## Background
A firm rents robot arms to laboratories and trial assembly cells. It needs a five-fingered right hand for them that can use tools made for people. The hands change customers often and get knocked. They are repaired at the customer's bench, on the arm. The firm needs 300 hands a year.

## Goals
- Hold an electric screwdriver of 0.5 kg, with a round handle 34 to 38 mm across, for as long as the job lasts.
- Press with 12 N at each curled fingertip for a few seconds.
- Take a push of 40 N along the held screwdriver without damage.
- Close the unloaded fingers from straight to fully curled within 0.6 s.
- Swing the thumb through at least 90°, from beside the palm to in front of it.
- Keep idle fingers open in any attitude of the arm.
- Last a million grips, with worn parts changed along the way.
- Let worn parts be changed with hand tools while the hand stays on its arm.

## Constraints
- Mass: 450 g at most.
- Size of the open hand, leaving out the thumb: 220 mm from the mounting face to the fingertips, 105 mm wide and 60 mm deep.
- Mounting: the arm's adapter has four M3 screws on a rectangle of 28 × 17 mm, the long side across the hand. They reach up to 5 mm in. A 12 mm spigot stands at the centre, and a 3 mm dowel stands 18 mm from it toward the back of the hand. Both are 2 mm high.
- Supply: 6 V and up to 10 A through an XT30 plug. The arm's stop circuit cuts this supply. Data comes by USB-C.
- Use: indoors, dry, 10 to 35 °C.

**Design reasoning**

## What the screwdriver asks of each digit

The tool weighs 4.9 N. If four fingertips press with 5 N each and the thumb with 4 N, a friction coefficient of 4.9/24 = 0.2 holds it, which silicone pads should give. The short 12 N press sizes the drives. The 40 N push acts about 95 mm from the mounting face, so the wrist sees 3.8 N m.

## Seven motors for sixteen hinges

Three hinges a finger and four in the thumb let the hand wrap a 38 mm handle. A small serial bus servo measures 23 × 12 × 27.5 mm, weighs 20.6 g and stalls at 0.59 N m.

| Option | Result |
|---|---|
| A servo at each hinge | 16 × 20.6 = 330 g before any structure, and a 27.5 mm servo cannot lie across a 15 mm finger |
| Two servos a finger, three in the thumb | four more servos add 82 g: 456 g, over the limit |
| Seven servos behind the palm | one layer with spools adds about 34 mm: 232 mm with the same palm, over the limit |
| **Seven servos in the palm, cords to the digits** | 374 g and 198 mm |

No wire then crosses a joint. Each finger gets one servo. The thumb gets three: swing, base bend and curl.

## One cord, three finger joints

The finger hinges stand 40 and 20.5 mm apart, with 24.6 mm to the tip. A soft spring holds the knuckle open and a stiffer one the middle joint, so the knuckle bends first. Once the knuckle is stopped, the outer two joints curl together, tied by a crossed coupling cord.

The knuckle spring pulls 1.6 N at a 4.9 mm arm, or 7.8 N mm, against 5.8 N mm of finger weight.

The spool winds at 9 mm radius. The cord pulls 0.59/0.009 = 66 N at stall and 0.15/0.009 = 17 N without a time limit. A full stroke is 275° of spool, or 0.42 s at 660°/s. A 6 mm spool would pull harder, but needs 412° and 0.63 s, which is too slow.

The coupling cord carries about 2.5 times the pull, so it is 1 mm braid in two strands: 66 × 2.5/2 = 82 N each. A screw clamp in the nail lets it be tightened again.

## Swinging the thumb

A cord only pulls, and a spring would have to push the thumb back against the work. A crank of 8.1 mm and a flat link to an 8.5 mm rocker drive the swing both ways over 100°.

Both thumb cords cross the swing axis on rollers. These see up to 126 N, too much for a 5 mm ball bearing, so they are sintered bronze: 126/(2.02 × 2.5) = 25 MPa. The bush bought must be rated for that at rest.

| Joint | Needed for 12 N at the tip, in the tool grip | Available at least: fingers at the controller's limit of 39 N of cord, thumb at stall |
|---|---|---|
| Finger knuckle | 12 N × 12.8 mm = 0.15 N m | 0.34 N m |
| Finger outer pair | 12 N × (26.5 + 15) mm = 0.50 N m | about 0.44 N m, and 0.66 N m in the tool grip |
| Thumb base | 12 N × 27.3 mm = 0.33 N m, plus 0.11 N m against the curl cord and the base spring | 0.65 N m |
| Thumb outer pair | 12 N × (33 + 15) mm = 0.58 N m | 0.97 N m |
| Thumb swing | (44 + 31) N × 2.9 mm = 0.22 N m, as both cords pass beside its axis; the press itself lies in a plane through that axis | 0.59 N m |

## Packing the palm

The index, middle and ring servos stand with their shafts toward the fingers, so each spool lies flat under its finger. The little finger's servo lies across, and its cord leaves in the plane of that finger's pulleys.

One frame clamps all seven servos into pockets of the palm body. A deep beam with three long screws takes the pull of three finger cords, 3 × 66 = 198 N. Behind five servos, 3 mm foam pads squeezed by 1 mm take up the scatter of the prints. Walls stand 0.5 mm off the spool rims, so a slack 0.8 mm cord cannot leave its groove.

## Pieces and how they are made

There are 17 printed designs, most with cross holes or cord ways. At 300 hands a year, moulds with side cores for all of them are not justified.

| Pieces | Material | Process | What it asks of the shape |
|---|---|---|---|
| Palm body, servo frame, spools, crank, crank cap | PETG, as they are loaded against warm servos | filament printing | flat back on the palm body, with the lanyard's eye on the same face; pin holes reamed where fit matters |
| Palm cover, wrist piece, finger mounts and bases, links, thumb base, swing link | PLA | filament printing | links lie on their backs, so layers run along the pull |
| Tip, link and palm pads | silicone | moulded | beads or studs that strip from the mould |
| Springs | spring steel | coiled | loops smaller than the coils, to spare them |
| Cord seat; cord washer | brass C360; stainless steel 303 | turned | knurled seat, set in hot |
| Servo pads | foam | die-cut | flat |
| Servo board | FR4 | etched and assembled | notched round the wrist screws |

Bought parts are the servos with aluminium horns, 20 ball bearings of 2 × 5 × 2.5 mm, two bronze rollers, ground pins, screws, inserts, aramid cord, a controller module and the tool's lanyard. No filament printer forms the servo's 25-tooth spline cleanly, so spools and crank sit on the horns.

## Leads and supply

Seven stalled servos draw 7 × 1.2 = 8.4 A, behind a 10 A fuse and a 2 A fuse for each lead. Each lead plugs into the rounded board in the wrist. Tape keeps five of them off the spools and cords.

## Building it and mending it

1. Stick in the foam pads; fit the swing and curl servos, the wrist with its board, then the other five servos.
2. Fit the thumb base, screw down the frame, and push in the swing pin under its keeper screw.
3. Screw on the finger mounts, pin on the digits and hook in the springs.
4. Thread and knot the pull cords, bond the link pads and close the cover.

The wrist screws hold only the body, so the cover comes off with the hand on its arm. A new pull cord is drawn in by the old one and threaded through the spool from its rim. The thumb's bend spool must first be lifted off its horn.

## Check against the brief

The model has the lanyard's eye, but not the bought lanyard itself. It doesn't yet have the moved sockets or the limit on the thumb's curl servo asked for below. They hold up release.

| Target | Verdict |
|---|---|
| 450 g | met: 374 g, and under 10 g more with the tool's lanyard |
| 220 × 105 × 60 mm | met: about 198 × 92 × 53 mm |
| Hold 0.5 kg | to be tested; about 5 N a fingertip and 4 N at the thumb without a time limit are estimates |
| 12 N at curled tips | to be tested; a finger needs about 35 N of cord, 0.31 of the 0.35 N m that the controller allows it, and the thumb's base 44 N, 0.40 N m |
| 40 N push | to be tested; 3.8 N m/(2 × 28 mm) = 68 N on an insert; 40/5 = 8 N a tip also bends the knuckles sideways, and their strength against it has to be worked out |
| Close in 0.6 s | 0.42 s at the servo's free speed; to be tested against the springs |
| Thumb swing 90° | met: 100° |
| Idle fingers open | 7.8 against 5.8 N mm; cord friction to be tested |
| A million grips | to be tested, which must also show when cords and knuckle springs are due for a change |
| Changes on the arm | missed in part: the thumb's curl servo sits behind the board's sockets, so it and the board come out only with the hand off its arm; the pads and the springs' thin pins are bonded and need adhesive. The sockets must clear that servo's way out, and their new place or height has to be worked out. Does the buyer accept adhesive at the bench, and taking the hand off for the board? |
| Adapter | screw pattern met: 28 × 17 mm; depths met: 5.4 mm for 5 mm of screw, 2.6 mm for the 2 mm spigot and dowel; the 12 and 3 mm holes have no nominal play, so they must be drawn larger or reamed, and their fit is to be tested |
| Supply, data | met: 8.4 of 10 A with all servos stalled; XT30 and USB-C |
| 35 °C | to be tested; the palm has no vents, and seven holding servos give an estimated 3.3 W. Full press for a push takes up to 0.40/0.15 = 2.7 times the lasting torque, so about 7 times the heat in that servo; the test must include pushes in quick succession |

Weak spots:
- The tool may slip under the push. Counting the five tips alone, 40 N needs a friction coefficient of 40/60 = 0.67 at full press, and 40/24 = 1.7 at the lasting one; screwing upward adds the tool's 4.9 N, which makes it 44.9/60 = 0.75 at full press. So a push has its own command: the controller goes to full press, tells the arm to start, and after 5 s tells it to stop before easing the grip. Whether the pads reach 0.75 has to be tested.
- A straight finger gives only 39 × 8.6/75.5 = 4.4 N at the controller's limit, and 1.9 N without a time limit.
- Finger bearings see about 50 N at the 12 N press, close to their static rating of 50 to 60 N. A stalled servo would put up to 93 N on them, so the controller holds the finger servos to 0.35 N m: 39 N of cord, and 55 N on a bearing, so the make bought must come from the upper end of that rating. The thumb's curl servo has no such limit yet: stalled at full curl, it puts about 80 N on the bearing in the thumb's first link. It needs the same 39 N limit, which still covers the 31 N of the press. In the tool grip a finger's outer pair then has 39 N × 16.8 mm = 0.66 N m, against 0.50 N m for the press and 0.07 N m for its spring.
- A 5 mm pulley is small for a 0.8 mm cord, so cords wear. After a snapped cord, the link pad may have to be peeled off.
- The knuckle spring has little fatigue margin over full 90° strokes.
- There is no brake. With the supply cut, only gear friction holds the tool. A lanyard comes with each hand to catch it: 2 mm polyamide cord, which stretches where aramid would jerk, with a snap hook for the tool's hanging ring. It is 130 mm long with its knots and hook, as the ring stands about 100 mm from the eye. Its eye is on the palm body's back edge, on the index finger's side, away from the bit and behind the thumb's swing. The eye has to be tested with a 0.5 kg tool falling up to 0.23 m, and the slack lanyard kept clear of the swinging thumb.

design.py (build123d, millimetres) builds the pieces and their assembly, and ends with product, the parts list, where each made piece names the folder of its shop programs. Its other words: bodies: what moves as one, the first standing still; joins: how the copies of a body hold; joints: a tree, each at 0 in the pose drawn; stops: copies that meet at the end of a range; loops: pins that close a linkage; couples: gears, screws, belts and cables; springs: their two ends; cables: drawn only; order: each copy with the way it comes from, and how far; show: about six seconds of the product at work; stands: false if it is held, hung or bolted down; mounted: what a wall, door or bench holds; prop: only held or worked on; part_of: the larger machine; yearly: how many are made in a year; spec: the ratings, loads, sizes and flows of such a product; drives: what moves each axis; tools: tool points with their payload; harnesses: wires and cables with their ends, holds and runs, cut to length. Part 1 of 3:

FILE: design.py
"""Tendon-driven right hand: 16 hinges, 7 bus servos in the palm, gripping an electric screwdriver."""

import math
from collections import defaultdict
from functools import cache
from types import SimpleNamespace as Sizes

from build123d import *


# Hand frame: X toward the thumb side, Y toward the back of the hand, Z from the wrist face to the fingers.
# Link frames: origin on the link's hinge, x along the link, y toward its pad, z along the pin.
# In an outline, a third number is the radius of that corner.

# ---- Pose
WRIST_HEIGHT, WRIST_PITCH, WRIST_ROLL = 130, 9, 10.5
GRIP, LITTLE_GRIP = 56, 50  # each finger joint, from straight
GRIPS = {"index": GRIP, "middle": GRIP, "ring": GRIP, "little": LITTLE_GRIP}
THUMB_SWING, THUMB_BEND, THUMB_CURL = 33, 0, 50
FLEX_RANGE, SWING_RANGE, BEND_RANGE = 90, 100, 55

# ---- Fits and small parts
PIN, SPRING_PIN = 2, 1  # hardened and ground
PIN_GROUND = 1.99  # ISO 3096 gauge -8/-10: a 2 mm pin slides through a pulley's bore (1.992 to 2.000) by hand
PIN_TIGHT, PIN_RUN = 1.97, 2.1  # reamers: pins are pressed into the fork and run in the tongue
PIN_SLIP = 2.02  # reamer: the thumb's swing pin is pushed in and out by hand
SHORT_PIN, FINGER_PIN, THUMB_PIN, IDLER_PIN, SWING_PIN = 8, 14, 16, 20, 30
SPRING_PIN_SEAT = 1.03  # the thin pins are bonded, since a press fit that held them would split the PLA
PILOT, SCREW_CLEAR, HEAD_CLEAR, LONG_SCREW, MOUNT_SCREW = 1.6, 2.3, 4.3, 16, 14  # 2 mm tapping screws
SUNK_HEAD = 4.5  # ISO 10642 M2
SIDE_PLAY, SEAT_PLAY, LEAD_IN = 0.3, 0.2, 0.3
CRESTS = 0.08  # a slanted seat in the palm is set back by this, and bears on the crests of its layers
PULLEY_D, PULLEY_W, PULLEY_RING = 5, 2.5, 2.8  # MR52ZZ, and its inner ring
ROLLER_BORE = 2.02  # on the swing pin the cords press with up to 126 N, too much for balls: bronze rollers take it at 25 MPa
PULLEY_SLOT, NEST_R = PULLEY_W / 2 + SIDE_PLAY, PULLEY_D / 2 + SIDE_PLAY
LAND_D, LAND_H = PULLEY_RING, 0.2  # on each cheek: only the inner ring touches
CORD = 0.8  # braided aramid, about 900 N
WRAP = (PULLEY_D + CORD) / 2
SPRING_SLOT, KNUCKLE_SLOT, CORD_WAY = 2.1, 2.5, 0.9  # half widths
FAR = 70  # reach of a cut that runs right through

# ---- Links
HUB_R, EYE_R, TONGUE = 3.2, 3.5, 4
CROWN = 0.5
CORD_SLOT, CORD_DRUM = 0.7, 2.4
# The coupling cord has a strand on each side, and runs on the full hubs: 82 N in each and 26 MPa under it at stall, 107 N and 33 MPa in the thumb
COUPLING_CORD, COUPLING_SLOT, STRAND_IN = 1, 0.55, 1.4  # braided aramid, about 1400 N; its groove's half width; from the tongue's flank
COUPLING_R, COUPLING_Z, BIGHT_BACK = HUB_R + COUPLING_CORD / 2, TONGUE - STRAND_IN, 0.9
SHOULDER, PAD_START, PAD_SEAT, PAD_CENTRE = 3.7, 5.1, 1.1, -1.5
CORE_HALF, RIB_HALF, RIB_END, RIB_SUNK = 3.6, 2, 10.2, 1
# One end is knotted. The other takes three quarters of a turn round the washer's sleeve, is drawn up until the tip lies straight,
# and is clamped on a brass seat: 500 N from the screw hold 210 N. The washer meets nothing but the cord.
COUPLING_KNOT, COUPLING_KNOT_D = (8.8, -1, -3.8), 3
STRAND_MOUTH = (5, -2.3)  # where each strand leaves its open groove for a tunnel, under 0.9 of nail
CLAMP_X, CLAMP_FLOOR, CLAMP_GAP, CLAMP_SCREW = 13, -1.2, 0.6, 5
CLAMP_D, CLAMP_TIGHT, CLAMP_HEAD, CLAMP_SHANK, CLAMP_L = 6, 0.04, 2, 3.6, 4  # the seat, knurled and tapped M2
WASHER_D, WASHER_BORE, WASHER_T, SLEEVE_D, SLEEVE_BORE, SLEEVE_L = 5.7, 2.2, 0.5, 3.4, 3.5, 1.1
BEAD_D, BEAD_PROUD = 1.6, 0.55  # the pads are bonded with silicone adhesive on a primer; beads key them to their links

FINGER_HALF = 7.5
PIP = (40, 1.4)
PROXIMAL = Sizes(
    half=FINGER_HALF, flat=3.7, top=11.2, tongue_half=TONGUE,
    sections=[(-4, -8, -0.8), (1, -8, -0.6), (15, -5.2, -0.1), (36, -4.4, 0.6)],  # x, back, crease
    side=[(-3.4, 3.3, 3.2), (-3.4, -5.6, 0.8), (-1.8, -5.9), (-1.8, -8.1, 1.5), (31.4, -8.1), (34.9, -0.9), (32.8, 7.2), (27.9, 11.7), (7, 11.7), (6, 10.3), (6, 3.3)],
    tongue=[(32, -0.4), (34, -0.4), (39.4, -1.7), (42.2, 3.6), (38.4, 7.2, 2), (32, 7.2)],
    pulleys=[(8.5, 7.5), (15.5, 6), (30, 5.5)], pulley_pins=[10, SHORT_PIN, SHORT_PIN], anchor=(12.1, -3), knuckle_pin=(-0.2, -6.5))
LINK_PAD, LINK_PAD_ZONE = 2, [(14, 0.2), (36, 0.9), (36, 13), (14, 13)]
MIDDLE = Sizes(
    length=20.5, half=FINGER_HALF, flat=4.8, top=10, arch=8.9, pin=FINGER_PIN, spring_pin=(-4.1, -4.2),
    sections=[(-6, -5.7, -0.7), (25, -4.6, 0.2)],
    side=[(-4.1, -6), (18.6, -6), (19.6, -3.4), (24, -3.4, 3.3), (24, 3.5, 3.4), (13.6, 3.5), (11.6, 7.6, 8), (9.6, 10.3), (8.8, 10.3), (5.4, 6.7), (-1.9, 4.9, 4), (-5.1, -2.6)])
DISTAL = Sizes(
    length=24.6, half=7.2, flat=4.6, top=9.1, guide=(2.3, 3.7), guide_r=4.5, core=[(10, 6), (17.5, 0.6)],
    sections=[(-4, -4.6, 0.1), (26, -3.3, 0.6)],
    cam=[(-3, 0.9), (-0.9, 9.3, 3), (4.5, 9.3), (4.5, -6), (-1.85, -6), (-0.6, -2.75)],  # its heel is the stop of the open joint
    nail=[(19, PAD_SEAT, 12), (24.6, -2.3), (24.6, -6)],
    plan=[(12, 7.4), (19.5, 6.2), (24.8, 2.4)],
    pad=[(PAD_START, 7.1, 9.6), (10.5, 7.1, 9.3), (15.5, 6.7, 8.2), (19, 5.8, 6), (21.5, 4.4, 2.9), (23, 2.4, -0.4), (23.3, 1.2, -1.4)])  # x, half width, top

BASE_HALF, BASE_R, BASE_FOOT, BASE_PIN = 3.5, 3.4, -11.3, -8.5
MOUNT_HALF, MOUNT_TOP, MOUNT_FOOT, MOUNT_BACK, MOUNT_FRONT = 8.5, -3.8, -14, -3.6, 5.7
MOUNT_PULLEY, MOUNT_EAR = (-15, 3), 4
MOUNT_SCREWS, MOUNT_SEAT = [(-11.3, side * 5.85) for side in (-1, 1)], 4
KNUCKLE_ANCHOR, ANCHOR_LEAN, KNUCKLE_TOP = (-11, -15.5), 33, -4.7
KNUCKLES = {  # x, y, z, splay, roll
    "index": (31.5, 0.5, 113, 1, -2),
    "middle": (10.5, 0, 113, -2, -1),
    "ring": (-10, -2, 111.5, -2, 1),
    "little": (-33, -7, 97, -3, 7)}

THUMB_HALF = 9
THUMB_ROOT, THUMB_LEAN, THUMB_CMC, THUMB_MCP = (27, -17, 30.5), 25, 18, (34.5, 0)
METACARPAL = Sizes(
    half=THUMB_HALF, flat=6, top=11.7, tongue_half=5,
    sections=[(-6, -9.8, -4.6), (31.5, -8.3, -2.6)],
    side=[(-5.2, 5.2, 4.6), (-5.2, -5, 4), (-2, -10.2), (27.6, -10.2), (30.1, -2.3), (26.3, 8), (22.1, 12.1), (9.1, 12.1), (4.6, 5.8)],
    tongue=[(25.5, -1.5), (29.5, -1.5), (33.7, -3), (36.8, 2.1), (32.2, 6.2, 2), (25.5, 6.2)],
    pulley=(23.3, 4.6), chute=194, anchor=(7.3, -5), base_pin=(7.5, -10.4), cord_y=9.6, knot_x=21.5)
THUMB_PROXIMAL = Sizes(
    length=28.5, half=THUMB_HALF, flat=6, top=12.4, arch=11.2, pin=THUMB_PIN, spring_pin=(-3.4, -4.5),
    sections=[(-6, -8.3, -2.4), (33.5, -4.6, 0.2)],
    side=[(-3.6, -8.6), (25.9, -8.6), (27.6, -3.4), (32, -3.4, 3.3), (32, 3.5, 3.4), (21.5, 3.5), (17.6, 9, 10), (13.2, 12.8), (6.8, 6.5), (-3.1, 2.6, 3.5), (-5.2, -5.6)])
THUMB_DISTAL = Sizes(
    length=27.4, half=THUMB_HALF, flat=6.2, top=12.1, guide=(3, 6.6), guide_r=4.5, core=[(10, 8.8), (20, 0.6)],
    sections=[(-4, -4.9, 0.1), (29, -3.3, 0.6)],
    cam=[(-3.1, 0.6), (-1.2, 12.3, 3.5), (4.5, 12.3), (4.5, -6), (-1.7, -6), (-0.65, -2.8)],
    nail=[(22, PAD_SEAT, 12), (27.4, -2.3), (27.4, -6)],
    plan=[(15, 9.2), (22.5, 8.3), (27.6, 5.8)],
    pad=[(PAD_START, 8.8, 12.5), (11, 8.8, 12.3), (17, 8.6, 11.3), (21.5, 7.6, 8.8), (24.4, 6.5, 4.6), (25.9, 4.8, 0), (26.2, 3, -1.4)])
BARREL_R, ARM_HALF, BARREL_FOOT, BARREL_TOP, CMC_HUB = 4.3, 4.8, -6.7, 14.4, 4.5
CURL_LEVEL, BEND_LEVEL, LINK_LEVEL = -2.8, 10.5, 2.3
IDLER, BEND_GUIDE, BASE_SPRING_PIN = (5.8, 2.3), (11, 11.8), (11, -10)
ROCKER, ROCKER_ANGLE, CRANK, LINK, LINK_T, LINK_W, LINK_EYE = 8.5, 57, 8.1, 23.3, 2.4, 3.6, 4.8
CRANK_D, CRANK_TOP, LINK_GAP, CAP_T = 16.5, 4.7, 3, 2.2
CAP_SCREW_R, CAP_SCREWS, CRANK_HORN = 5.6, (-75, -185), -130  # the third screw goes into the horn
LUG_T, SWING_PIN_FOOT = 4.2, -11

# ---- Springs, close wound with an initial tension in N; the loops' bore, the first loop's neck, and the twist between them
# The loops are smaller than the coils, which spares them: 1480 MPa at most. An open finger weighs 5.8 N mm about its knuckle.
KNUCKLE_SPRING = Sizes(d=4.6, wire=0.45, coils=16.5, tension=1, loop=2.1, neck=1.3, twist=90)  # 0.35 N/mm: 1.6 N and 8 N mm open, 4.9 N and 830 MPa shut
CURL_SPRING = Sizes(d=3.8, wire=0.6, coils=30, tension=1.8, loop=2.1, neck=0, twist=0)  # 1.34 N/mm: 4.5 N open, 15.6 N shut
BEND_SPRING = Sizes(d=3.8, wire=0.5, coils=20, tension=1, loop=2, neck=0, twist=0)  # 0.89 N/mm: 1.9 N open, 8.8 N shut

# ---- Servos and spools; the origin is where the output leaves the case
SERVO_L, SERVO_W, SERVO_H, SERVO_NOSE, SERVO_LEAD = 23, 12, 27.5, 6, -24.5
SERVO_TAIL = SERVO_NOSE - SERVO_L
SPLINE_D, SPLINE_ROOT, SPLINE_TEETH, SPLINE_H, OUTPUT_SUNK = 4.95, 4.5, 25, 3.3, 2
HORN_HUB, HORN_ARM, HORN_HOLES, HORN_FOOT, HORN_TOP, HORN_T, HORN_PLAY = 7, 4.4, 10, 0.5, 4.1, 3, 0.1  # bought 25T aluminium horn
SPOOL_R, SPOOL_RIM, SPOOL_FOOT, SPOOL_GROOVE, SPOOL_TOP = 9, 9.7, 0.5, 3.3, 5.9
CORD_HOLE, KNOT_D, SPOOL_KNOT = 1.2, 2.6, (-2, 6.4)
SPOOL_ROOM, SPOOL_ROOM_TOP = SPOOL_RIM + 0.5, SPOOL_TOP + 0.7  # the gap round each rim is less than the cord, so a slack cord stays in its groove
GUARD_R, GUARD_TOP = SPOOL_ROOM + 1.4, 5.4
CUSHION_L, CUSHION_W, CUSHION_T, CUSHION_CORNER = 14, 10, 3, 1  # firm self-adhesive polyurethane foam
CUSHION_SQUEEZE, CUSHION_PLAY = 1, 0.4  # it presses with about 25 N; the servo stands off its pocket's floor by the play
FINGER_SERVOS = {"ring": (-11, 20), "middle": (-9.6, 0), "index": (-9.1, 0)}  # behind the knuckle, turned
LITTLE_SERVO = (-29.3, 4.2, 56.2)  # its cord leaves in the plane of the finger's pulleys
SWING_SERVO_X, CURL_SERVO_X, BEND_SERVO_X = -3, -19.5, -34
SERVO_STALL, SERVO_RATED, SERVO_SPEED = 0.59, 0.15, 660  # N m, N m, degrees a second
VOLTS, SERVO_AMPS = 6, 1.2  # at stall
CORD_ARMS = {  # the pull cord's least and mean lever arm over the joint's range; two coupled joints count as one
    "finger MCP": (8.6, 12.3), "thumb CMC": (9.9, 11.4), "thumb MCP": (14.8, 18.9)}
PAYLOAD, TIP_FORCE = 0.5, 12  # kg, shared by the five digits; N at each curled tip for seconds, after which the controller holds at the rated torque
TOOL_PUSH = 40  # N along the screwdriver: 3.8 N m at the wrist
SPOOL_WRAP = 180  # degrees of cord past the horn's arm
SPOOLS = {  # the angle on the servo at which the cord leaves, and its hand
    **{name: (-90 - turn, -1) for name, (_, turn) in FINGER_SERVOS.items()},
    "little": (-54, -1), "thumb curl": (0, -1), "thumb bend": (180, 1)}

# ---- Palm
PALM_ROWS = [  # z, x from and to, front, back, widest at y, fullness of front and back
    (0, -27, 27, -29.5, 21.5, -4, 2.5, 2.5),
    (8, -28.5, 28.5, -30.5, 22.5, -4, 2.6, 2.6),
    (18, -32.5, 34, -30, 22.5, -5, 2.6, 3),
    (30, -37, 41, -28.5, 22.5, -6, 2.6, 3.6),
    (43, -40, 46, -27, 22.5, -7, 2.8, 4),
    (56, -42, 48, -25, 22.5, -7, 3, 4),
    (70, -42.5, 46.5, -22.5, 22.5, -7, 3.2, 4),
    (84, -42.5, 43.5, -19.5, 22, -7, 3.5, 4.2),
    (96, -41.5, 41.5, -16.5, 21.7, -7, 3.6, 4.2),
    (103, -40.5, 41, -13.5, 19, -7, 3.6, 4.2),
    (109, -39.5, 40.5, -11, 12, -7, 3.6, 4.2)]
WALL, PARTING, BACK_FLAT, WRIST_T, DECK_BLEND = 2, -5.1, 21.9, 8, 1
PALM_FRONT = [(-50, WRIST_T), (55, WRIST_T), (55, 99), (-16, 99, 6), (-22.6, 93, 6), (-23.2, 80.5, 3.5), (-50, 80.5)]  # x, z
PALM_ROOM = [(-50, 1), (55, 1), (55, 97.4), (-15.4, 97.4, 4.4), (-21.1, 92.3, 4.4), (-21.7, 78.9, 5), (-50, 78.9)]
KNUCKLE_RIDGE = [(-50, 75), (55, 75), (55, 108.2), (4, 108.2), (-18, 106.6, 5), (-36, 92.2, 6), (-50, 91)]
RIDGE_FRONT, RIDGE_STEP = 0.5, -23.4
HEEL_X, HEEL_R, HEEL_TOP, HEEL_FOOT = -27, 8.4, BARREL_FOOT - SIDE_PLAY, -12.6
SWING_STOP, STOP_W = [(4, HEEL_TOP), (11.8, HEEL_TOP), (11.8, HEEL_TOP - 1.5, 1), (4, HEEL_TOP - 5.5)], 3.5
THUMB_WINDOW = [(-11.8, HEEL_TOP - 1), (FAR, HEEL_TOP - 1), (FAR, 26), (-11.8, 15, 8)]
PALM_PAD = [(-11, 86, 5), (37, 88, 4), (40.5, 63, 5), (17, 54, 10), (8.5, 44, 10), (8, 30, 7), (-23, 18.5, 9), (-32, 42, 30), (-33.5, 66, 9), (-19, 74, 8)]
SPOOL_GUARD = [(-23.2, -7, 0.5), (-18.6, -7), (-18.6, -0.8), (-23.2, -0.8)]  # shuts the ring spool's pocket
PAD_PROUD, PAD_SUNK, PAD_BEVEL = 2.4, 0.6, 3.5
PAD_STUDS, STUD_D, STUD_HEAD = [(-6, 80), (20, 80), (20, 62), (-18, 62), (-12, 46), (-4, 33)], 3, 4  # they key the bonded pad to the cover
COVER_SCREWS = [(-37.8, 72), (-30, 30), (37, 84), (40.5, 66)]
COVER_SEAT, POST_D = -2.4, 7
# The eye for the tool's lanyard, in x and z: it lies on the print bed, between two cover screws
LANYARD_EYE, LANYARD_HOLE, LANYARD_D, LANYARD_T = [(28, 70), (48, 70, 4.5), (48, 80, 4.5), (28, 80)], (43, 75), 4, 4
CRADLE_WALL, WEB_TOP = 1.8, 91.5
CRADLE_WEB = [(-27, 63), (-8, 63), (-8, 46), (16, 46), (16, 85), (50, 85), (50, WEB_TOP), (-8, WEB_TOP), (-8, 88), (-27, 88)]
CRADLE_FEET = [(29, FAR, 15.9, 62.5, 86), (-FAR, -14, 15.9, 20, 37)]  # where a cradle meets the back at a sharp angle: x from and to, behind y, z from and to
FRAME_BACK, FRAME_FOOT, FRAME_T, FRAME_SCREW, FRAME_HEAD = -11, -10.8, 2.4, 12, 5
FRAME_SCREWS = [(-25.6, 70, 4.2), (-25.6, 45.3, FRAME_T), (-16.4, 20, FRAME_T)]  # x, z, the frame's thickness there
STRAP_T, STRAP_GAP = 4.8, 0.5  # the strap's posts stand short by more than both prints stray, so its screws always clamp the swing and curl servos
STRAP_SCREWS = [((SWING_SERVO_X + CURL_SERVO_X) / 2, 15), (6.6, 18)]  # x and z about the swing axis: one on each side of the swing servo
SERVO_HOOK = [(0, SEAT_PLAY), (3, SEAT_PLAY), (3.6, 1), (3.6, 1.9)]  # from a servo's tail over its top
FRAME_BEAM = [(-17.5, 82, 1), (28, 82), (34.4, 86.6, 1.5), (34.4, 91.5, 2.5), (-1, 91.5), (-2.5, 90, 1), (-17.5, 90, 1)]  # takes the pull of three finger cords
BEAM_SCREWS = [(-5.35, 86.5, 10, 2.8), (12.4, 88.3, 0, 2), (31, 88.3, 0, 2)]  # x, z, lean, sunk
WIRE_WAYS = [(-24, 28, 15, 62, 72), (-24, 14, 13.8, 42, 66), (14, 24, 13.8, 52, 66), (-31, -24, 8.5, 62.4, 66)]  # x from and to, behind y, z from and to

# ---- Wrist and board
WRIST_Y, WRIST_FLOOR, BOSS_D = -4, 4, 6
WRIST_SCREWS = [(side * x, y) for x, y in ((17.4, 16.3), (21, -10.3)) for side in (1, -1)]  # all in the body, so the cover comes off with the hand on its arm
WRIST_SCREW, WRIST_PILOT, WRIST_CLEAR, WRIST_HEAD, WRIST_SUNK = 13, 2, 2.8, 5.2, 2.4  # 2.5 mm pan-head tapping screws, on flat seats
WRIST_BOSS_TOP = WRIST_SUNK + WRIST_SCREW + 1
WRIST_BRACKET = [(-25, 14.6), (-18, 14.6), (-18, WRIST_BOSS_TOP), (-20.2, 18.6), (-20.2, 21), (-25, 21, 1)]  # x, z
SPIGOT_D, SPIGOT_H, SPIGOT_PLAY, SPIGOT_SLOT = 4.4, 2, 0.3, 0.4  # round the two rear screws
INSERT_PITCH, INSERT_D, INSERT_L, INSERT_HOLE, INSERT_BOSS = (28, 17), 4, 4, 5.4, 7.4
REGISTER_D, DOWEL_D, DOWEL_AT, REGISTER_DEPTH = 12, 3, (0, 18), 2.6  # for the adapter's spigot and its dowel
BOARD_W, BOARD_L, BOARD_R = 51, 48, 20
BOARD_T, BOARD_Z, BOARD_NOTCH, BOARD_HOLE = 1.6, 6.4, 7.2, 2.2
BOARD_SCREWS = [(-15.4, -18.5), (21, -2)]
MODULE_AT, MODULE_W, MODULE_L, MODULE_T = (-0.8, 11.6), 17.8, 21, 1.2
POWER_SOCKET = (-13.2, 0)  # XT30
SOCKET_PITCH, SOCKET_ROWS, SOCKET_TOP = 9, (-13.9, -19.5), BOARD_Z + BOARD_T + 6
SERVO_SOCKETS = {  # JST PH, 3 pins along x, in two staggered rows right behind the cover
    name: ((k - 3) * SOCKET_PITCH / 2, SOCKET_ROWS[k % 2]) for k, name in enumerate(("ring", "thumb bend", "little", "middle", "thumb curl", "index", "thumb swing"))}
USB_W, USB_H, USB_L, USB_PROUD = 8.94, 3.2, 7.3, 1.5  # USB Type-C receptacle
USB_WINDOW, POWER_WINDOW = (13.4, 15), (12, 14.6)  # width, top: room for a USB-C and an XT30 plug

# ---- Servo leads: free lengths, points and holds on the way from each servo to its socket
LEADS = {
    "ring": [88, (-21.5, 17.3, 62), (-22, 17, 48), (-26, 13, 36), (-24.5, 5, 25), (-23.5, -7, 22.5), (-22.5, -16, 22.8), (-17, -18.5, 22)],
    "thumb bend": [34, (-17, 13, 42.6), (-22, 10.5, 41), (-23.5, 8, 33), (-25, 4, 27), "tape", 42, (-25.5, -12, 24.8), (-21, -20.5, 24), (-12, -23, 22)],
    "little": [60, (-7, 15.5, 55), (-17, 15.8, 47), (-24.5, 13, 39), (-25, 11, 27), (-29, 5, 24.6), "tape", 52, (-27, -13, 25), (-21, -19, 26.5), (-12, -19, 25.5), (-6, -18, 22.5)],
    "middle": [115, (-0.5, 18.4, 65.5), (-12, 18.4, 54), (-21, 14.5, 45.5), (-25.5, 6, 40), (-24, 0, 33), (-23.5, -6, 27.5), (-27.5, -11, 22.8), (-22, -21, 22), (-13, -23.5, 25), (-3, -23.5, 23)],
    "thumb curl": [22, (0, -18, 43.5), (3, -19.5, 36), "tape", 18],
    "index": [60, (24, 18, 64), (29, 14, 59), (31, 0, 60), (30, -13, 60), (25, -15, 59.5), "tape", 56, (8, -17, 52), (6, -18.5, 40), (7.5, -19.5, 30)],
    "thumb swing": [65, (14, 16, 58), (22, 14, 56), (30, 0, 56), (31, -13, 57), (25, -15, 57), "tape", 52, (10, -17.5, 50), (8.5, -19, 40), (10, -19, 31)]}
LEAD_TAPES = {  # they keep these leads off the spools and cords: on what, place, direction
    "thumb bend": ("Palm body-1", (-27.2, -1, 26.3), (0, -1, -0.15)),
    "little": ("Palm body-1", (-30.5, -1, 25.3), (0, -1, -0.1)),
    "thumb curl": ("Servo frame-1", (4, -18.2, 31.5), (0.15, 0, -1)),
    "index": ("Servo frame-1", (18, -14.6, 58.5), (-1, 0, -0.2)),
    "thumb swing": ("Servo frame-1", (18, -14.6, 56), (-1, 0, -0.2))}

TOOL_AT, TOOL_LEAN, TOOL_LEVER_TURN = (37.4, -95.2, 0), (0, 0), -48
TOOL_BODY = [(0, 105), (17.1, 105), (17.1, 178), (19, 200), (19, 238, 12), (11, 247), (7.6, 247, 1), (7.2, 249.5), (0, 249.5)]
TOOL_NOSE = [(0, 45), (9, 45), (9, 47), (15, 47, 2), (15.6, 76), (15, 76.5), (16, 77), (16.3, 105), (0, 105)]
TOOL_BIT = [(0, 0), (3, 0), (3, 33), (6.2, 33, 1), (6.2, 41), (5, 41), (5, 45), (0, 45)]
TOOL_VENTS = (4, 7, 10, 11, 11, 9)  # their widths, upward
TOOL_BOOT = [(0, 249.5), (7, 249.5), (6.9, 251), (5.6, 251.4), (5.6, 252.4), (6.7, 252.8), (6.4, 255.4), (5.1, 255.8), (5.1, 256.8), (6, 257.2), (4.5, 264, 2), (0, 264)]

ADD, CUT, KEEP = Mode.ADD, Mode.SUBTRACT, Mode.INTERSECT
HERE = Location()
FACING = Rot(90, 0, 0)  # an outline in x and z, with its depth along -y
ALONG = Location(Plane.YZ)  # an outline in y and z, with its depth along x


# ---------------------------------------------------------------- features

def outline(points, plane=Plane.XY):
    with BuildSketch(plane) as sketch:
        Polygon(*[p[:2] for p in points], align=None)
        for x, y, radius in (p for p in points if len(p) == 3):
            fillet(sketch.vertices().sort_by_distance((x, y, 0))[0], radius)
    return sketch.sketch


def slab(points, z0, z1, mode=ADD, at=HERE):
    """Extrudes an outline from z0 to z1."""
    plane = Plane(at).offset(z0)
    extrude(outline(points, plane), amount=z1 - z0, dir=plane.z_dir, mode=mode)


def block(x0, x1, y0, y1, z0, z1, mode=ADD, at=HERE):
    with Locations(at * Pos(x0, y0, z0)):
        Box(x1 - x0, y1 - y0, z1 - z0, align=Align.MIN, mode=mode)


def rod(centre, d, z0, z1, mode=ADD, at=HERE):
    with Locations(at * Pos(*centre, (z0 + z1) / 2)):
        Cylinder(d / 2, z1 - z0, mode=mode)


def bore(centre, d, z0=-FAR, z1=FAR, at=HERE):
    rod(centre, d, z0, z1, CUT, at)


def countersink(at, depth, head=4):
    with Locations(at):
        CounterSinkHole(SCREW_CLEAR / 2, head / 2, depth, counter_sink_angle=90)


def lead_in(at, d):
    """Chamfers the mouth of a hole that runs along z."""
    add(at * turned([(0, 0), (d / 2 + LEAD_IN, 0), (d / 2 - LEAD_IN, 2 * LEAD_IN), (0, 2 * LEAD_IN)]), mode=CUT)


def pin_hole(centre, d, length, at=HERE, reach=4):
    """A reamed hole with a lead-in at each end of this length; the punch that presses a pin in stops on it."""
    end, mouth = length / 2, d / 2 + LEAD_IN
    half = [(d / 2, end - LEAD_IN), (mouth, end), (mouth, end + reach), (0, end + reach)]
    add(at * Pos(centre) * turned(half + [(r, -z) for r, z in reversed(half)]), mode=CUT)


def pulley_lands(at):
    """A low boss on each cheek, on which a pulley's inner ring stops."""
    land = turned([(0, PULLEY_SLOT - LAND_H), (LAND_D / 2, PULLEY_SLOT - LAND_H), (LAND_D / 2 + 2 * LAND_H, PULLEY_SLOT + LAND_H), (0, PULLEY_SLOT + LAND_H)])
    for turn in (0, 180):
        add(at * Rot(turn, 0, 0) * land)


def pulley_nest(at, reach):
    """A pocket, open along x, whose round end holds a pulley in line with its pin."""
    with BuildSketch(Plane(at)) as pocket:
        SlotCenterPoint((reach / 2, 0), (reach, 0), 2 * NEST_R)
    extrude(pocket.sketch, amount=PULLEY_SLOT, both=True, mode=CUT)
    pulley_lands(at)


def pointed_pilot(at, screw):
    """A blind pilot that follows the point of a screw of this length."""
    add(at * turned([(0, 0), (0, -screw - 0.4), (0.25, -screw - 0.4), (PILOT / 2, 1.1 - screw), (PILOT / 2, 0)]), mode=CUT)


def turned(points):
    with BuildPart() as part:
        revolve(outline(points, Plane.XZ), Axis.Z)
    return part.part


def polar(radius, angle):
    return radius * math.cos(math.radians(angle)), radius * math.sin(math.radians(angle))


def frame(origin, x_dir, z_dir):
    return Location(Plane(origin, x_dir=x_dir, z_dir=z_dir))


SPLINE = [polar((SPLINE_ROOT if k % 2 else SPLINE_D) / 2, 180 * k / SPLINE_TEETH) for k in range(2 * SPLINE_TEETH)]  # 25T servo spline

# ---------------------------------------------------------------- where things stand in the hand

KNUCKLE = {name: Pos(x, y, z) * Rot(0, splay, roll) * frame((0, 0, 0), (0, 0, 1), (1, 0, 0)) for name, (x, y, z, splay, roll) in KNUCKLES.items()}
THUMB = Pos(THUMB_ROOT) * Rot(0, -THUMB_LEAN, 0)  # z is the swing axis
WRIST = Pos(0, WRIST_Y, 0)
SERVO_FACE = FRAME_BACK - THUMB_ROOT[1]
CRANK_AT = (SWING_SERVO_X, SERVO_FACE - SERVO_TAIL)
SERVO = {
    **{name: Pos((KNUCKLE[name] * Pos(MOUNT_PULLEY[0] - WRAP, back)).position) * Pos(-SPOOL_R, 0, -SPOOL_GROOVE) * Rot(0, 0, 90 + turn) for name, (back, turn) in FINGER_SERVOS.items()},
    "little": frame(LITTLE_SERVO, (0, 1, 0), (-1, 0, 0)),
    "thumb bend": THUMB * frame((BEND_SERVO_X, SERVO_FACE, BEND_LEVEL + SPOOL_R), (0, 0, 1), (0, -1, 0)),
    "thumb curl": THUMB * frame((CURL_SERVO_X, SERVO_FACE + SERVO_NOSE, CURL_LEVEL + SPOOL_GROOVE), (0, -1, 0), (0, 0, -1)),
    "thumb swing": THUMB * frame((*CRANK_AT, LINK_LEVEL + LINK_GAP / 2 + CRANK_TOP), (0, 1, 0), (0, 0, -1))}
MOUNT_SCREW_AT = [Pos(x, MOUNT_SEAT, z) * Rot(-90, 0, 0) for x, z in MOUNT_SCREWS]
ANCHOR = Pos(KNUCKLE_ANCHOR) * Rot(0, 0, ANCHOR_LEAN)
ANCHOR_SCREW_AT = ANCHOR * Pos((PIN - SPRING_PIN) / 2, -0.4) * FACING
FRAME_SCREW_AT = [FACING * Pos(x, z, thick - FRAME_BACK) for x, z, thick in FRAME_SCREWS]
STRAP_SCREW_AT = [THUMB * FACING * Pos(x, z, STRAP_T - SERVO_FACE) for x, z in STRAP_SCREWS]
CUSHION_AT = {  # each presses its servo against the frame, the way that the finger cords pull
    **{name: SERVO[name] * Pos(SERVO_NOSE + CUSHION_T - CUSHION_SQUEEZE, 0, -10) * Rot(0, -90, 0) for name in KNUCKLES},
    "thumb bend": SERVO["thumb bend"] * Pos(SERVO_TAIL + CUSHION_L / 2, 0, CUSHION_SQUEEZE - CUSHION_T - SERVO_H)}
BEAM_SCREW_AT = [Pos(x, PARTING, z) * Rot(0, 0, lean) * FACING * Pos(0, 0, PARTING - FRAME_BACK + FRAME_T - sunk) for x, z, lean, sunk in BEAM_SCREWS]
KEEPER_AT = THUMB * Pos(0, SERVO_FACE - STRAP_T, SWING_PIN_FOOT + SWING_PIN + 2.1) * FACING  # its head stands over the swing pin's end
WRIST_SCREW_AT = [WRIST * Pos(x, y, WRIST_SUNK) * Rot(180, 0, 0) for x, y in WRIST_SCREWS]
WRIST_BOSS_AT = [frame((x, y), (x, max(y, 0)), (0, 0, 1)) for x, y in WRIST_SCREWS]  # x points at the wall
CAP_SCREW_AT = [Pos(*polar(CAP_SCREW_R, angle), CAP_T) for angle in CAP_SCREWS]
CRANK_SCREW_AT = Pos(*polar(HORN_HOLES / 2, CRANK_HORN), CAP_T)
SPOOL_SCREW_AT = [Pos(side * HORN_HOLES / 2, 0, SPOOL_TOP) for side in (-1, 1)]
INSERTS = [(sx * INSERT_PITCH[0] / 2, sy * INSERT_PITCH[1] / 2) for sx in (-1, 1) for sy in (-1, 1)]


# ---------------------------------------------------------------- links

def link_section(link, x, back, crease):
    """A crowned back, two facets out to the crease, and a round belly."""
    half, waist = link.half, link.top - link.half
    with BuildSketch(Plane.YZ.offset(x)) as sketch:
        with BuildLine():
            ThreePointArc((back + CROWN, link.flat), (back, 0), (back + CROWN, -link.flat))
            Polyline((back + CROWN, -link.flat), (crease, -half), (waist, -half))
            ThreePointArc((waist, -half), (link.top, 0), (waist, half))
            Polyline((waist, half), (crease, half), (back + CROWN, link.flat))
        make_face()
        fillet(sketch.vertices().sort_by(Axis.X)[:2], 1.5)
    return sketch.sketch


def link_blank(link, side):
    loft([link_section(link, *row) for row in link.sections], ruled=True)
    slab(side, -FAR, FAR, KEEP)


def hub_groove(zone, centre, radius, z0, z1):
    """A cord groove: clears the zone down to a drum about the centre."""
    with BuildPart() as groove:
        slab(zone, z0, z1)
        bore(centre, 2 * radius)
    return groove.part


def tongue(link, centre):
    """The hub that carries the next link, with grooves for the pull cord and both strands of the coupling cord."""
    (x, y), half = centre, link.tongue_half
    strand, rear = half - STRAND_IN, x - HUB_R - 2 * COUPLING_SLOT
    neck, edge = strand - COUPLING_SLOT, strand + COUPLING_SLOT
    with BuildPart() as grooves:
        # The coupling cord's bight lies round the back of the tongue
        block(rear, x - CORD_DRUM, y - 4, y + neck - BIGHT_BACK, -edge, edge)
        bore((y + neck - BIGHT_BACK, 0), 2 * neck, at=ALONG)
        for z in (-strand, strand):
            block(rear, x + 5, y, y + 8, z - COUPLING_SLOT, z + COUPLING_SLOT)
    slab(link.tongue, -half, half)
    add(grooves.part, mode=CUT)
    rod(centre, 2 * HUB_R, -half, half)
    add(hub_groove([(x - 10, y + 0.6), (x + 5, y + 0.6), (x + 5, y + 8.4), (x - 10, y + 8.4)], centre, CORD_DRUM, -CORD_SLOT, CORD_SLOT), mode=CUT)
    pin_hole(centre, PIN_RUN, 2 * half)


def spring_pin_hole(centre, half):
    bore(centre, SPRING_PIN_SEAT)
    bore(centre, 2.8, half, FAR)
    bore(centre, 2.8, -FAR, -half)


def link_belly(half, length):
    with BuildSketch(Plane.YZ) as sketch:
        with Locations((PROXIMAL.top - FINGER_HALF - 5, 0)):
            SlotCenterToCenter(10, 2 * half)
    extrude(sketch.sketch, amount=length)


def link_core():
    """What the first link's pad sits on, with the grooves for its beads."""
    half = FINGER_HALF - LINK_PAD
    with BuildPart() as part:
        link_belly(half, FAR)
        for side in (-1, 1):
            bore((2.1, side * (half + BEAD_D / 2 - BEAD_PROUD)), BEAD_D, 16, 30, ALONG)
    return part.part


def link_sleeve(outside):
    """The band round the first link's belly that its pad takes."""
    with BuildPart() as part:
        link_belly(outside, PIP[0])
        add(link_core(), mode=CUT)
        slab(LINK_PAD_ZONE, -FAR, FAR, KEEP)
    return part.part


@cache
def make_finger_proximal_link():
    fork = BASE_HALF + SIDE_PLAY
    with BuildPart() as part:
        link_blank(PROXIMAL, PROXIMAL.side)
        add(link_sleeve(FINGER_HALF + 1), mode=CUT)
        tongue(PROXIMAL, PIP)
        slab([(-5, -9), (-1.8, -9), (-1.8, -3.8), (3.8, -3.8, 3.4), (3.8, -0.3), (6, -0.3), (6, 4), (-5, 4)], -fork, fork, CUT)
        # Cord way: its curved floor leads the cord's end under the second and third pulley
        slab([(5, 7), (10.6, 7), (13.1, 2.1, 3.9), (31.5, 1.8, 3.9), (33.8, 4), (33.8, 12), (28, 12), (28, 4.4), (17.5, 4.4), (17.5, 12.5), (5, 12.5)], -CORD_WAY, CORD_WAY, CUT)
        for centre, pin in zip(PROXIMAL.pulleys, PROXIMAL.pulley_pins):
            pulley_nest(Pos(centre) * Rot(0, 0, 90), 8)
            pin_hole(centre, PIN_TIGHT, pin)
        # Slots for the long spring and the knuckle spring
        block(PROXIMAL.anchor[0] - 2.6, FAR, -10, -0.65, -SPRING_SLOT, SPRING_SLOT, CUT)
        block(-5, 2, -10, 0, -KNUCKLE_SLOT, KNUCKLE_SLOT, CUT)
        # A scallop on each side of the hump, at the ends of the knuckle spring's pin
        for side in (-1, 1):
            slab([(-1.9, side * SHORT_PIN / 2), (3.2, side * SHORT_PIN / 2, 4), (8, side * 8), (-1.9, side * 8)], 5.1, 10, CUT, FACING)
        pin_hole((0, 0), PIN_TIGHT, FINGER_PIN)
        spring_pin_hole(PROXIMAL.anchor, 4.2)
        bore(PROXIMAL.knuckle_pin, SPRING_PIN_SEAT)
    return part.part


@cache
def make_finger_link_pad():
    with BuildPart() as part:
        add(link_sleeve(FINGER_HALF))
        slab(PROXIMAL.side, -FAR, FAR, KEEP)
    return part.part


def bridge_link(first, link, end):
    """A fork at each end, and a bridge over the cords between them."""
    fork, length, (pin_x, pin_y) = TONGUE + SIDE_PLAY, link.length, link.spring_pin
    with BuildPart() as channel:
        with BuildSketch(Plane.YZ):
            with Locations((link.arch - 10, 0)):
                SlotOverall(20, 2 * fork)
        extrude(amount=FAR, both=True)
        block(-8, 6.7, -5, 14, -first.tongue_half - SIDE_PLAY, first.tongue_half + SIDE_PLAY)
        slab([(-8, -3.6), (2.5, -3.6), (7, -1.5), (length / 2, -1.5), (length - 4, -3.5), (length + 5, -3.5), (length + 5, 15), (-8, 15)], -FAR, FAR, KEEP)
    with BuildPart() as part:
        link_blank(link, link.side)
        add(channel.part, mode=CUT)
        # The end link's belly folds into this scoop
        bore((length - end.top + end.half, 0), 2 * (end.half + SIDE_PLAY), -FAR, -EYE_R, FACING)
        # A notch in the back for each strand of the coupling cord, where it meets the end link's hub
        with BuildSketch(Plane.XZ), Locations(*[(length, z) for z in (-COUPLING_Z, COUPLING_Z)]):
            SlotOverall(2 * EYE_R, 2 * CORD_SLOT)
        extrude(amount=FAR, mode=CUT)
        # Boss for the spring's pin, necked for the coil and slit for its loop
        rod(link.spring_pin, 3.2, -5.8, 5.8)
        slab([(-8, -10), (pin_x, -10), (pin_x, pin_y), (pin_x + 2, pin_y + 0.7), (pin_x + 2, 0), (-8, 0)], -SPRING_SLOT, SPRING_SLOT, CUT)
        rod(link.spring_pin, 2.6, -SPRING_SLOT, SPRING_SLOT)
        block(-8, pin_x + 2, -10, 0, -0.55, 0.55, CUT)
        bore(link.spring_pin, SPRING_PIN_SEAT)
        for x in (0, length):
            pin_hole((x, 0), PIN_TIGHT, link.pin)
    return part.part


@cache
def make_finger_middle_link():
    with BuildPart() as part:
        add(bridge_link(PROXIMAL, MIDDLE, DISTAL))
        # A sight hole in the back over each strand of the coupling cord
        for z in (-COUPLING_Z, COUPLING_Z):
            bore((-1, z), CORD_HOLE, 3, 8, FACING)
    return part.part


@cache
def make_thumb_proximal_link():
    return bridge_link(METACARPAL, THUMB_PROXIMAL, THUMB_DISTAL)


def tip_core(link):
    """The wedge and rib that a tip pad sits on."""
    (x0, high), (x1, low) = link.core
    with BuildPart() as part:
        slab([(4.5, -1), (x1, -1), (x1, low), (x0, high, 2), (4.5, high)], -CORE_HALF, CORE_HALF)
        slab([(4.5, 0), (RIB_END, 0), (RIB_END, link.top - RIB_SUNK, 2), (4.5, link.top - RIB_SUNK)], -RIB_HALF, RIB_HALF)
        for side in (-1, 1):
            bore((high - 2.2, side * (CORE_HALF + BEAD_D / 2 - BEAD_PROUD)), BEAD_D, PAD_START + 0.5, x0, ALONG)
    return part.part


def end_link(link):
    """Tongue with the cord's cam, shoulder, and the nail that backs the pad."""
    drop, (mouth_x, mouth_y) = link.guide[0] + link.guide_r, STRAND_MOUTH
    with BuildPart() as part:
        link_blank(link, [(1.6, -6), (1.6, 14), (PAD_START, 14), (PAD_START, PAD_SEAT), *link.nail])
        with BuildSketch(Plane.XZ):
            with BuildLine():
                ThreePointArc(*link.plan)
                Polyline(link.plan[0], (0, link.plan[0][1]), (0, 0))
                Line(link.plan[-1], (link.plan[-1][0], 0))
                mirror(about=Plane.XZ)
            make_face()
        extrude(amount=FAR, both=True, mode=KEEP)
        slab([(0, -3.7), (SHOULDER + 0.1, -3.7, 3.6), (SHOULDER + 0.1, 15), (0, 15)], -FAR, FAR, CUT)
        add(cam_lobe(link))
        rod((0, 0), 2 * HUB_R, -TONGUE, TONGUE)
        add(tip_core(link))
        # The shoulder falls to the rib, so that only the pad meets the work
        slab([(1.6, link.top + 0.2), (PAD_START, link.top - RIB_SUNK), (PAD_START, link.top + 1), (1.6, link.top + 1)], -FAR, FAR, CUT)
        # The pull cord rounds the guide, drops through the nail and is knotted in a pocket there
        add(hub_groove([(-5, link.guide[1]), (drop - 0.2, link.guide[1]), (drop - 0.2, -3), (drop + 1.1, -3), (drop + 1.1, 14), (-5, 14)], link.guide, link.guide_r, -CORD_SLOT, CORD_SLOT), mode=CUT)
        bore((drop + 0.2, 0), KNOT_D, 1.5, FAR, FACING)
        # Both strands of the coupling cord round the back of the hub and run into the nail: one to its knot, one to the clamp
        for z, (x, y, to_z) in ((-COUPLING_Z, COUPLING_KNOT), (COUPLING_Z, (CLAMP_X, CLAMP_FLOOR - COUPLING_SLOT, COUPLING_Z))):
            add(hub_groove([(-5, -6), (mouth_x, -6), (mouth_x, mouth_y + COUPLING_SLOT), (0.8, -3.05), (0.8, 14), (-5, 14)], (0, 0), HUB_R, z - COUPLING_SLOT, z + COUPLING_SLOT), mode=CUT)
            run = x - mouth_x
            tunnel = [(-0.3, mouth_y - CORD_SLOT), (run, y - CORD_SLOT), (run, y + COUPLING_SLOT), (-0.3, mouth_y + COUPLING_SLOT)]
            slab(tunnel, -COUPLING_SLOT, COUPLING_SLOT, CUT, Pos(mouth_x, 0, z) * Rot(0, math.degrees(math.atan2(z - to_z, run)), 0))
        bore(COUPLING_KNOT[::2], COUPLING_KNOT_D, -COUPLING_KNOT[1] - KNOT_D / 2, FAR, FACING)
        # The seat stands on a shoulder; the cord's spare end lies in a notch behind it
        bore((CLAMP_X, 0), CLAMP_D, -CLAMP_FLOOR - CLAMP_HEAD, FAR, FACING)
        bore((CLAMP_X, 0), CLAMP_SHANK, at=FACING)
        block(drop, CLAMP_X, -FAR, -2, -COUPLING_SLOT, COUPLING_SLOT, CUT)
        pin_hole((0, 0), PIN_RUN, 2 * TONGUE, reach=0.1)
    return part.part


def cam_lobe(link):
    with BuildPart() as part:
        link_blank(link, link.cam)
        block(-FAR, FAR, -FAR, FAR, -TONGUE, TONGUE, KEEP)
    return part.part


@cache
def make_finger_distal_link():
    return end_link(DISTAL)


@cache
def make_thumb_distal_link():
    return end_link(THUMB_DISTAL)


@cache
def make_cord_seat():
    """The cord lies on its face, at z = 0."""
    with BuildPart() as part:
        for d, depth in ((CLAMP_D + CLAMP_TIGHT, CLAMP_HEAD), (CLAMP_SHANK, CLAMP_L)):
            rod((0, 0), d, -depth, 0)
            chamfer(part.edges().sort_by(Axis.Z)[0], LEAD_IN)
        bore((0, 0), SLEEVE_BORE, -SLEEVE_L, 0)
        bore((0, 0), 2)
    return part.part


@cache
def make_cord_washer():
    """Its sleeve keeps the cord off the screw's thread, and slides in the seat."""
    with BuildPart() as part:
        rod((0, 0), WASHER_D, 0, WASHER_T)
        rod((0, 0), SLEEVE_D, -SLEEVE_L, 0)
        chamfer(part.edges().sort_by(Axis.Z)[0], LEAD_IN)
        bore((0, 0), WASHER_BORE)
    return part.part


def tip_dome(link):
    with BuildPart() as part:
        for x, half, top in link.pad:
            with BuildSketch(Plane.YZ.offset(x)):
                with BuildLine():
                    low = PAD_CENTRE - 1
                    arc = Spline([(low + (top - low) * math.sin(t) ** 0.9, half * math.cos(t)) for t in (math.pi * k / 10 for k in range(11))], tangents=[(1, 0), (-1, 0)])
                    Line(arc @ 1, arc @ 0)
                make_face()
        loft()
    return part.part


def nail_bed(link, reach=20):
    """All that lies under the nail's face."""
    bend, (x, y), _ = link.nail
    with BuildPart() as part:
        slab([(-reach, -reach), (-reach, PAD_SEAT), bend, (x, y), (x + reach, y), (x + reach, -reach)], -reach, reach)
    return part.part


def tip_seat(link):
    """All that lies under a tip pad: the nail's face and the core."""
    with BuildPart() as part:
        add(nail_bed(link))
        add(tip_core(link))
        block(4.5, RIB_END - 1.2, 0, link.top + 1, -RIB_HALF, RIB_HALF)
    return part.part

def tip_pad(link):
    with BuildPart() as part:
        add(tip_dome(link))
        add(tip_seat(link), mode=CUT)
    return part.part


@cache
def make_finger_tip_pad():
    return tip_pad(DISTAL)


@cache
def make_thumb_tip_pad():
    return tip_pad(THUMB_DISTAL)


@cache
def make_finger_base():
    with BuildPart() as part:
        slab([(BASE_FOOT, -BASE_R, 0.5), (0, -BASE_R), (0, BASE_R), (BASE_FOOT, BASE_R, 0.5)], -BASE_HALF, BASE_HALF)
        rod((0, 0), 2 * BASE_R, -BASE_HALF, BASE_HALF)
        # The open finger rests on this lug, and the lug on the palm's ridge; it is notched for the knuckle spring
        slab([(KNUCKLE_TOP, -3), (KNUCKLE_TOP, -7.3), (-3.8, -7.3), (-1.85, -6.6), (-1.85, -2.5)], -BASE_HALF, BASE_HALF)
        slab([(-6, -9), (4, -9), (4, 0.6), (-6, -8.1)], -SPRING_SLOT, SPRING_SLOT, CUT)
        # The notch's floor is hollowed for the coils, which come nearest with the finger shut
        anchor, pin = map(Vector, knuckle_ends(FLEX_RANGE))
        bore((0, 0), 2 * KNUCKLE_SLOT, at=frame(anchor, (0, 0, 1), pin - anchor))
        pin_hole((0, 0), PIN_RUN, 2 * BASE_HALF)
        pin_hole((BASE_PIN, 0), PIN_TIGHT, 2 * BASE_R, FACING)
    return part.part


@cache
def make_finger_mount():
    x, y = MOUNT_PULLEY
    socket = BASE_HALF + SEAT_PLAY / 2
    with BuildPart() as part:
        slab([(MOUNT_BACK, -MOUNT_HALF, 0.8), (MOUNT_FRONT, -MOUNT_HALF), (MOUNT_FRONT, MOUNT_HALF), (MOUNT_BACK, MOUNT_HALF, 0.8)], MOUNT_FOOT, MOUNT_TOP, at=ALONG)
        slab([(MOUNT_TOP, -3), (-0.1, -3, 2.6), (-0.1, 3, 2.6), (MOUNT_TOP, 3)], -MOUNT_FRONT, -BASE_R - SEAT_PLAY / 2, at=FACING)
        slab([(MOUNT_FOOT, y - 2.8), (x - 3, y - 2.8, 1.5), (x - 3, 7.2, 1), (MOUNT_FOOT - 0.6, 7.2), (MOUNT_FOOT + 2, MOUNT_FRONT)], -MOUNT_EAR, MOUNT_EAR)
        block(BASE_FOOT, 0, -FAR, BASE_R + SEAT_PLAY / 2, -socket, socket, CUT)
        slab([(-20, y - 2.9), (x + NEST_R, y - 2.9, 2.6), (x + NEST_R, 9), (-20, 9)], -PULLEY_SLOT, PULLEY_SLOT, CUT)
        pulley_lands(Pos(MOUNT_PULLEY))
        pin_hole(MOUNT_PULLEY, PIN_TIGHT, SHORT_PIN, reach=MOUNT_HALF)
        pin_hole((BASE_PIN, 0), PIN_TIGHT, 2 * MOUNT_FRONT, FACING)
        # A scallop beside each ear, on whose flat floor a screw's head bears
        for along, across in MOUNT_SCREWS:
            inner, outer = across - math.copysign(2, across), 2 * across
            slab([(along + 2.1, inner, 2), (along + 2.1, outer), (MOUNT_FOOT - 0.5, outer), (MOUNT_FOOT - 0.5, inner, 2)], -FAR, -MOUNT_SEAT, CUT, FACING)
            bore((along, across), SCREW_CLEAR, at=FACING)
    return part.part


@cache
def make_thumb_metacarpal():
    link, fork = METACARPAL, ARM_HALF + SIDE_PLAY
    with BuildPart() as part:
        link_blank(link, link.side)
        slab([(1.5, -8.5), (link.base_pin[0], -12.6, 2.6), (12.6, -8.5)], -4.4, 4.4)
        tongue(link, THUMB_MCP)
        slab([(-7, -13), (-1.5, -13), (-1.5, -4.9), (4.9, -4.9, 4.6), (4.9, 7), (-7, 7)], -fork, fork, CUT)
        # Rooms for the long spring and the base spring
        slab([(-2, -2.4), (-2, -7.5), (40, -7.5), (40, -1.9), (29.5, -1.9), (26, -2.4)], -SPRING_SLOT, SPRING_SLOT, CUT)
        block(-7, link.base_pin[0] + 2.2, -14, -5, -SPRING_SLOT, SPRING_SLOT, CUT)
        # The curl cord's way, and the chute down which its pulley rolls into its nest
        slab([(2, -3), (24, -3), (27.2, 1), (27.2, 7), (23.3, 6), (2, 0)], -CORD_WAY, CORD_WAY, CUT)
        pulley_nest(Pos(link.pulley) * Rot(0, 0, link.chute), 22)
        # The bend cord enters by a bell mouth; its knot lies in a pocket at the far end, out of the curl cord's way
        add(ALONG * Pos(link.cord_y, 0) * turned([(0, 5), (2.2, 5), (0.75, 9, 4), (0.75, FAR), (0, FAR)]), mode=CUT)
        bore((link.cord_y, 0), KNOT_D, link.knot_x, FAR, ALONG)
        for centre in ((0, 0), link.pulley):
            pin_hole(centre, PIN_TIGHT, THUMB_PIN)
        spring_pin_hole(link.anchor, 5)
        bore(link.base_pin, SPRING_PIN_SEAT)
    return part.part


@cache
def make_thumb_base():
    """Swings about z; x points along the thumb."""
    rocker, cmc = polar(ROCKER, ROCKER_ANGLE), (THUMB_CMC, 0)
    nest_x, nest_y = IDLER[0] + NEST_R, IDLER[1] - NEST_R
    with BuildPart() as part:
        slab([(0, BARREL_FOOT), (8.8, BARREL_FOOT), (8.8, -11.6, 2), (14.6, -11.6, 2), (16.4, -7.5), (16.4, -3.5), (17, 4), (14.8, 6.6), (12.6, BARREL_TOP, 1.5), (0, BARREL_TOP)], -ARM_HALF, ARM_HALF, at=FACING)
        slab([(0, -BARREL_R), (4, -ARM_HALF), (FAR, -ARM_HALF), (FAR, ARM_HALF), (4, ARM_HALF), (0, BARREL_R)], -FAR, FAR, KEEP)
        rod((0, 0), 2 * BARREL_R, BARREL_FOOT, BARREL_TOP)
        rod(cmc, 2 * CMC_HUB, -ARM_HALF, ARM_HALF, at=FACING)
        # Clevis for the swing link, which stays clear of the slot's floor when the base is on its stop
        slab([(rocker[0] - 3.6, 3), (rocker[0] + 3.6, 3), (rocker[0] + 2.5, rocker[1] + 2.6, 2.4), (rocker[0] - 2.5, rocker[1] + 2.6, 2.4)], CURL_LEVEL + PULLEY_SLOT, CURL_LEVEL + PULLEY_SLOT + SHORT_PIN)
        slab([(-6, 0.4), (3.4, 4.2), (7.2, 4.2), (14.2, 3), (14.2, 12), (-6, 12)], LINK_LEVEL - LINK_GAP / 2, LINK_LEVEL + LINK_GAP / 2, CUT)
        # Each cord passes a roller on the swing pin and an idler
        for level in (CURL_LEVEL, BEND_LEVEL):
            slab([(-6, -6), (NEST_R, -6), (NEST_R, nest_y), (nest_x, nest_y, 2.6), (nest_x, 6), (-6, 6)], level - PULLEY_SLOT, level + PULLEY_SLOT, CUT)
            block(2, 16, -1.4, 1, level - CORD_WAY, level + CORD_WAY, CUT)
            for centre in ((0, 0), IDLER):
                pulley_lands(Pos(*centre, level))
        # A window in the flank, through which the bend cord is led round its idler
        block(IDLER[0] - 1.2, nest_x - 0.2, -FAR, 0, BEND_LEVEL - 1.2, BEND_LEVEL + 1.2, CUT)
        block(BEND_GUIDE[0], 16, -1.4, 1, BEND_LEVEL, BEND_GUIDE[1] + 1.3, CUT)
        # A close slot for the pulley on the CMC pin, and a wider one under it for the base spring
        slab([(THUMB_CMC - NEST_R, -8), (24, -8), (24, 8), (THUMB_CMC - NEST_R, 8)], -PULLEY_SLOT, PULLEY_SLOT, CUT, FACING)
        slab([(8, -13), (24, -13), (24, 0), (11.8, BARREL_FOOT), (8, BARREL_FOOT - 0.1)], -SPRING_SLOT, SPRING_SLOT, CUT, FACING)
        pulley_lands(FACING * Pos(cmc))
        middle = Pos(0, 0, (BARREL_FOOT + BARREL_TOP) / 2)
        pin_hole((0, 0), PIN_RUN, BARREL_TOP - BARREL_FOOT, middle)
        pin_hole(IDLER, PIN_TIGHT, IDLER_PIN, middle)
        pin_hole(rocker, PIN_TIGHT, SHORT_PIN, Pos(0, 0, CURL_LEVEL + PULLEY_SLOT + SHORT_PIN / 2))
        pin_hole(cmc, PIN_RUN, 2 * ARM_HALF, FACING)
        pin_hole(BEND_GUIDE, PIN_TIGHT, SHORT_PIN, FACING)
        bore(BASE_SPRING_PIN, SPRING_PIN_SEAT, at=FACING)
    return part.part


# ---------------------------------------------------------------- spools and the swing linkage

def horn_outline(grow, arms_from, mode=ADD, at=HERE):
    """The hub and two arms of a servo horn; grown and cut, the pocket by which it drives a spool or the crank."""
    rod((0, 0), HORN_HUB + 2 * grow, HORN_FOOT, HORN_TOP, mode, at)
    with BuildSketch(Plane(at).offset(arms_from)) as arms:
        SlotCenterToCenter(HORN_HOLES, HORN_ARM + 2 * grow)
    extrude(arms.sketch, amount=HORN_TOP - arms_from, mode=mode)


def horn_pocket(at=HERE):
    horn_outline(HORN_PLAY, HORN_FOOT, CUT, at)
    lead_in(Pos(0, 0, SPOOL_FOOT), HORN_HUB + 2 * HORN_PLAY)


@cache
def make_spool():
    floor, (knot_x, knot_y) = SPOOL_R - CORD / 2, SPOOL_KNOT
    with BuildPart() as part:
        revolve(outline([(HEAD_CLEAR / 2, SPOOL_FOOT), (SPOOL_RIM - 0.4, SPOOL_FOOT), (SPOOL_RIM, SPOOL_FOOT + 0.4), (SPOOL_RIM, SPOOL_GROOVE - 1.4), (floor, SPOOL_GROOVE - 0.4), (floor, SPOOL_GROOVE + 0.4),
                         (SPOOL_RIM, SPOOL_GROOVE + 1), (SPOOL_RIM, SPOOL_TOP - 1), (SPOOL_RIM - 1.2, SPOOL_TOP), (HEAD_CLEAR / 2, SPOOL_TOP)], Plane.XZ), Axis.Z)
        horn_pocket()
        for at in SPOOL_SCREW_AT:
            countersink(at, SPOOL_TOP, SUNK_HEAD)
        # The cord is threaded in from the rim until its knot seats, with the spool in place; one hole for each hand of winding
        for side in (-1, 1):
            bore((side * knot_y, SPOOL_GROOVE), CORD_HOLE, at=ALONG)
            bore((side * knot_y, SPOOL_GROOVE), KNOT_D, -FAR, knot_x, ALONG)
    return part.part


def crank_disc(z0, z1):
    rod((0, 0), CRANK_D, z0, z1)
    slab([polar(CRANK_D / 2 - 0.1, -48), (CRANK + 3.8, 0, 2.6), polar(CRANK_D / 2 - 0.1, 48)], z0, z1)
    pin_hole((CRANK, 0), PIN_TIGHT, z1 - z0, Pos(0, 0, (z0 + z1) / 2))


@cache
def make_swing_crank():
    with BuildPart() as part:
        rod((0, 0), CRANK_D, CRANK_TOP, CRANK_TOP + LINK_GAP)
        slab([(0, 0), polar(20, -45), (20, 20), (-10, 20), polar(20, -208)], 0, FAR, CUT)
        bore((0, 0), HEAD_CLEAR)
        crank_disc(SPOOL_FOOT, CRANK_TOP)
        horn_pocket(Rot(0, 0, CRANK_HORN))
        for centre in ((0, 0), polar(HORN_HOLES / 2, CRANK_HORN)):
            bore(centre, SCREW_CLEAR)
        for angle in CAP_SCREWS:
            bore(polar(CAP_SCREW_R, angle), PILOT)
    return part.part
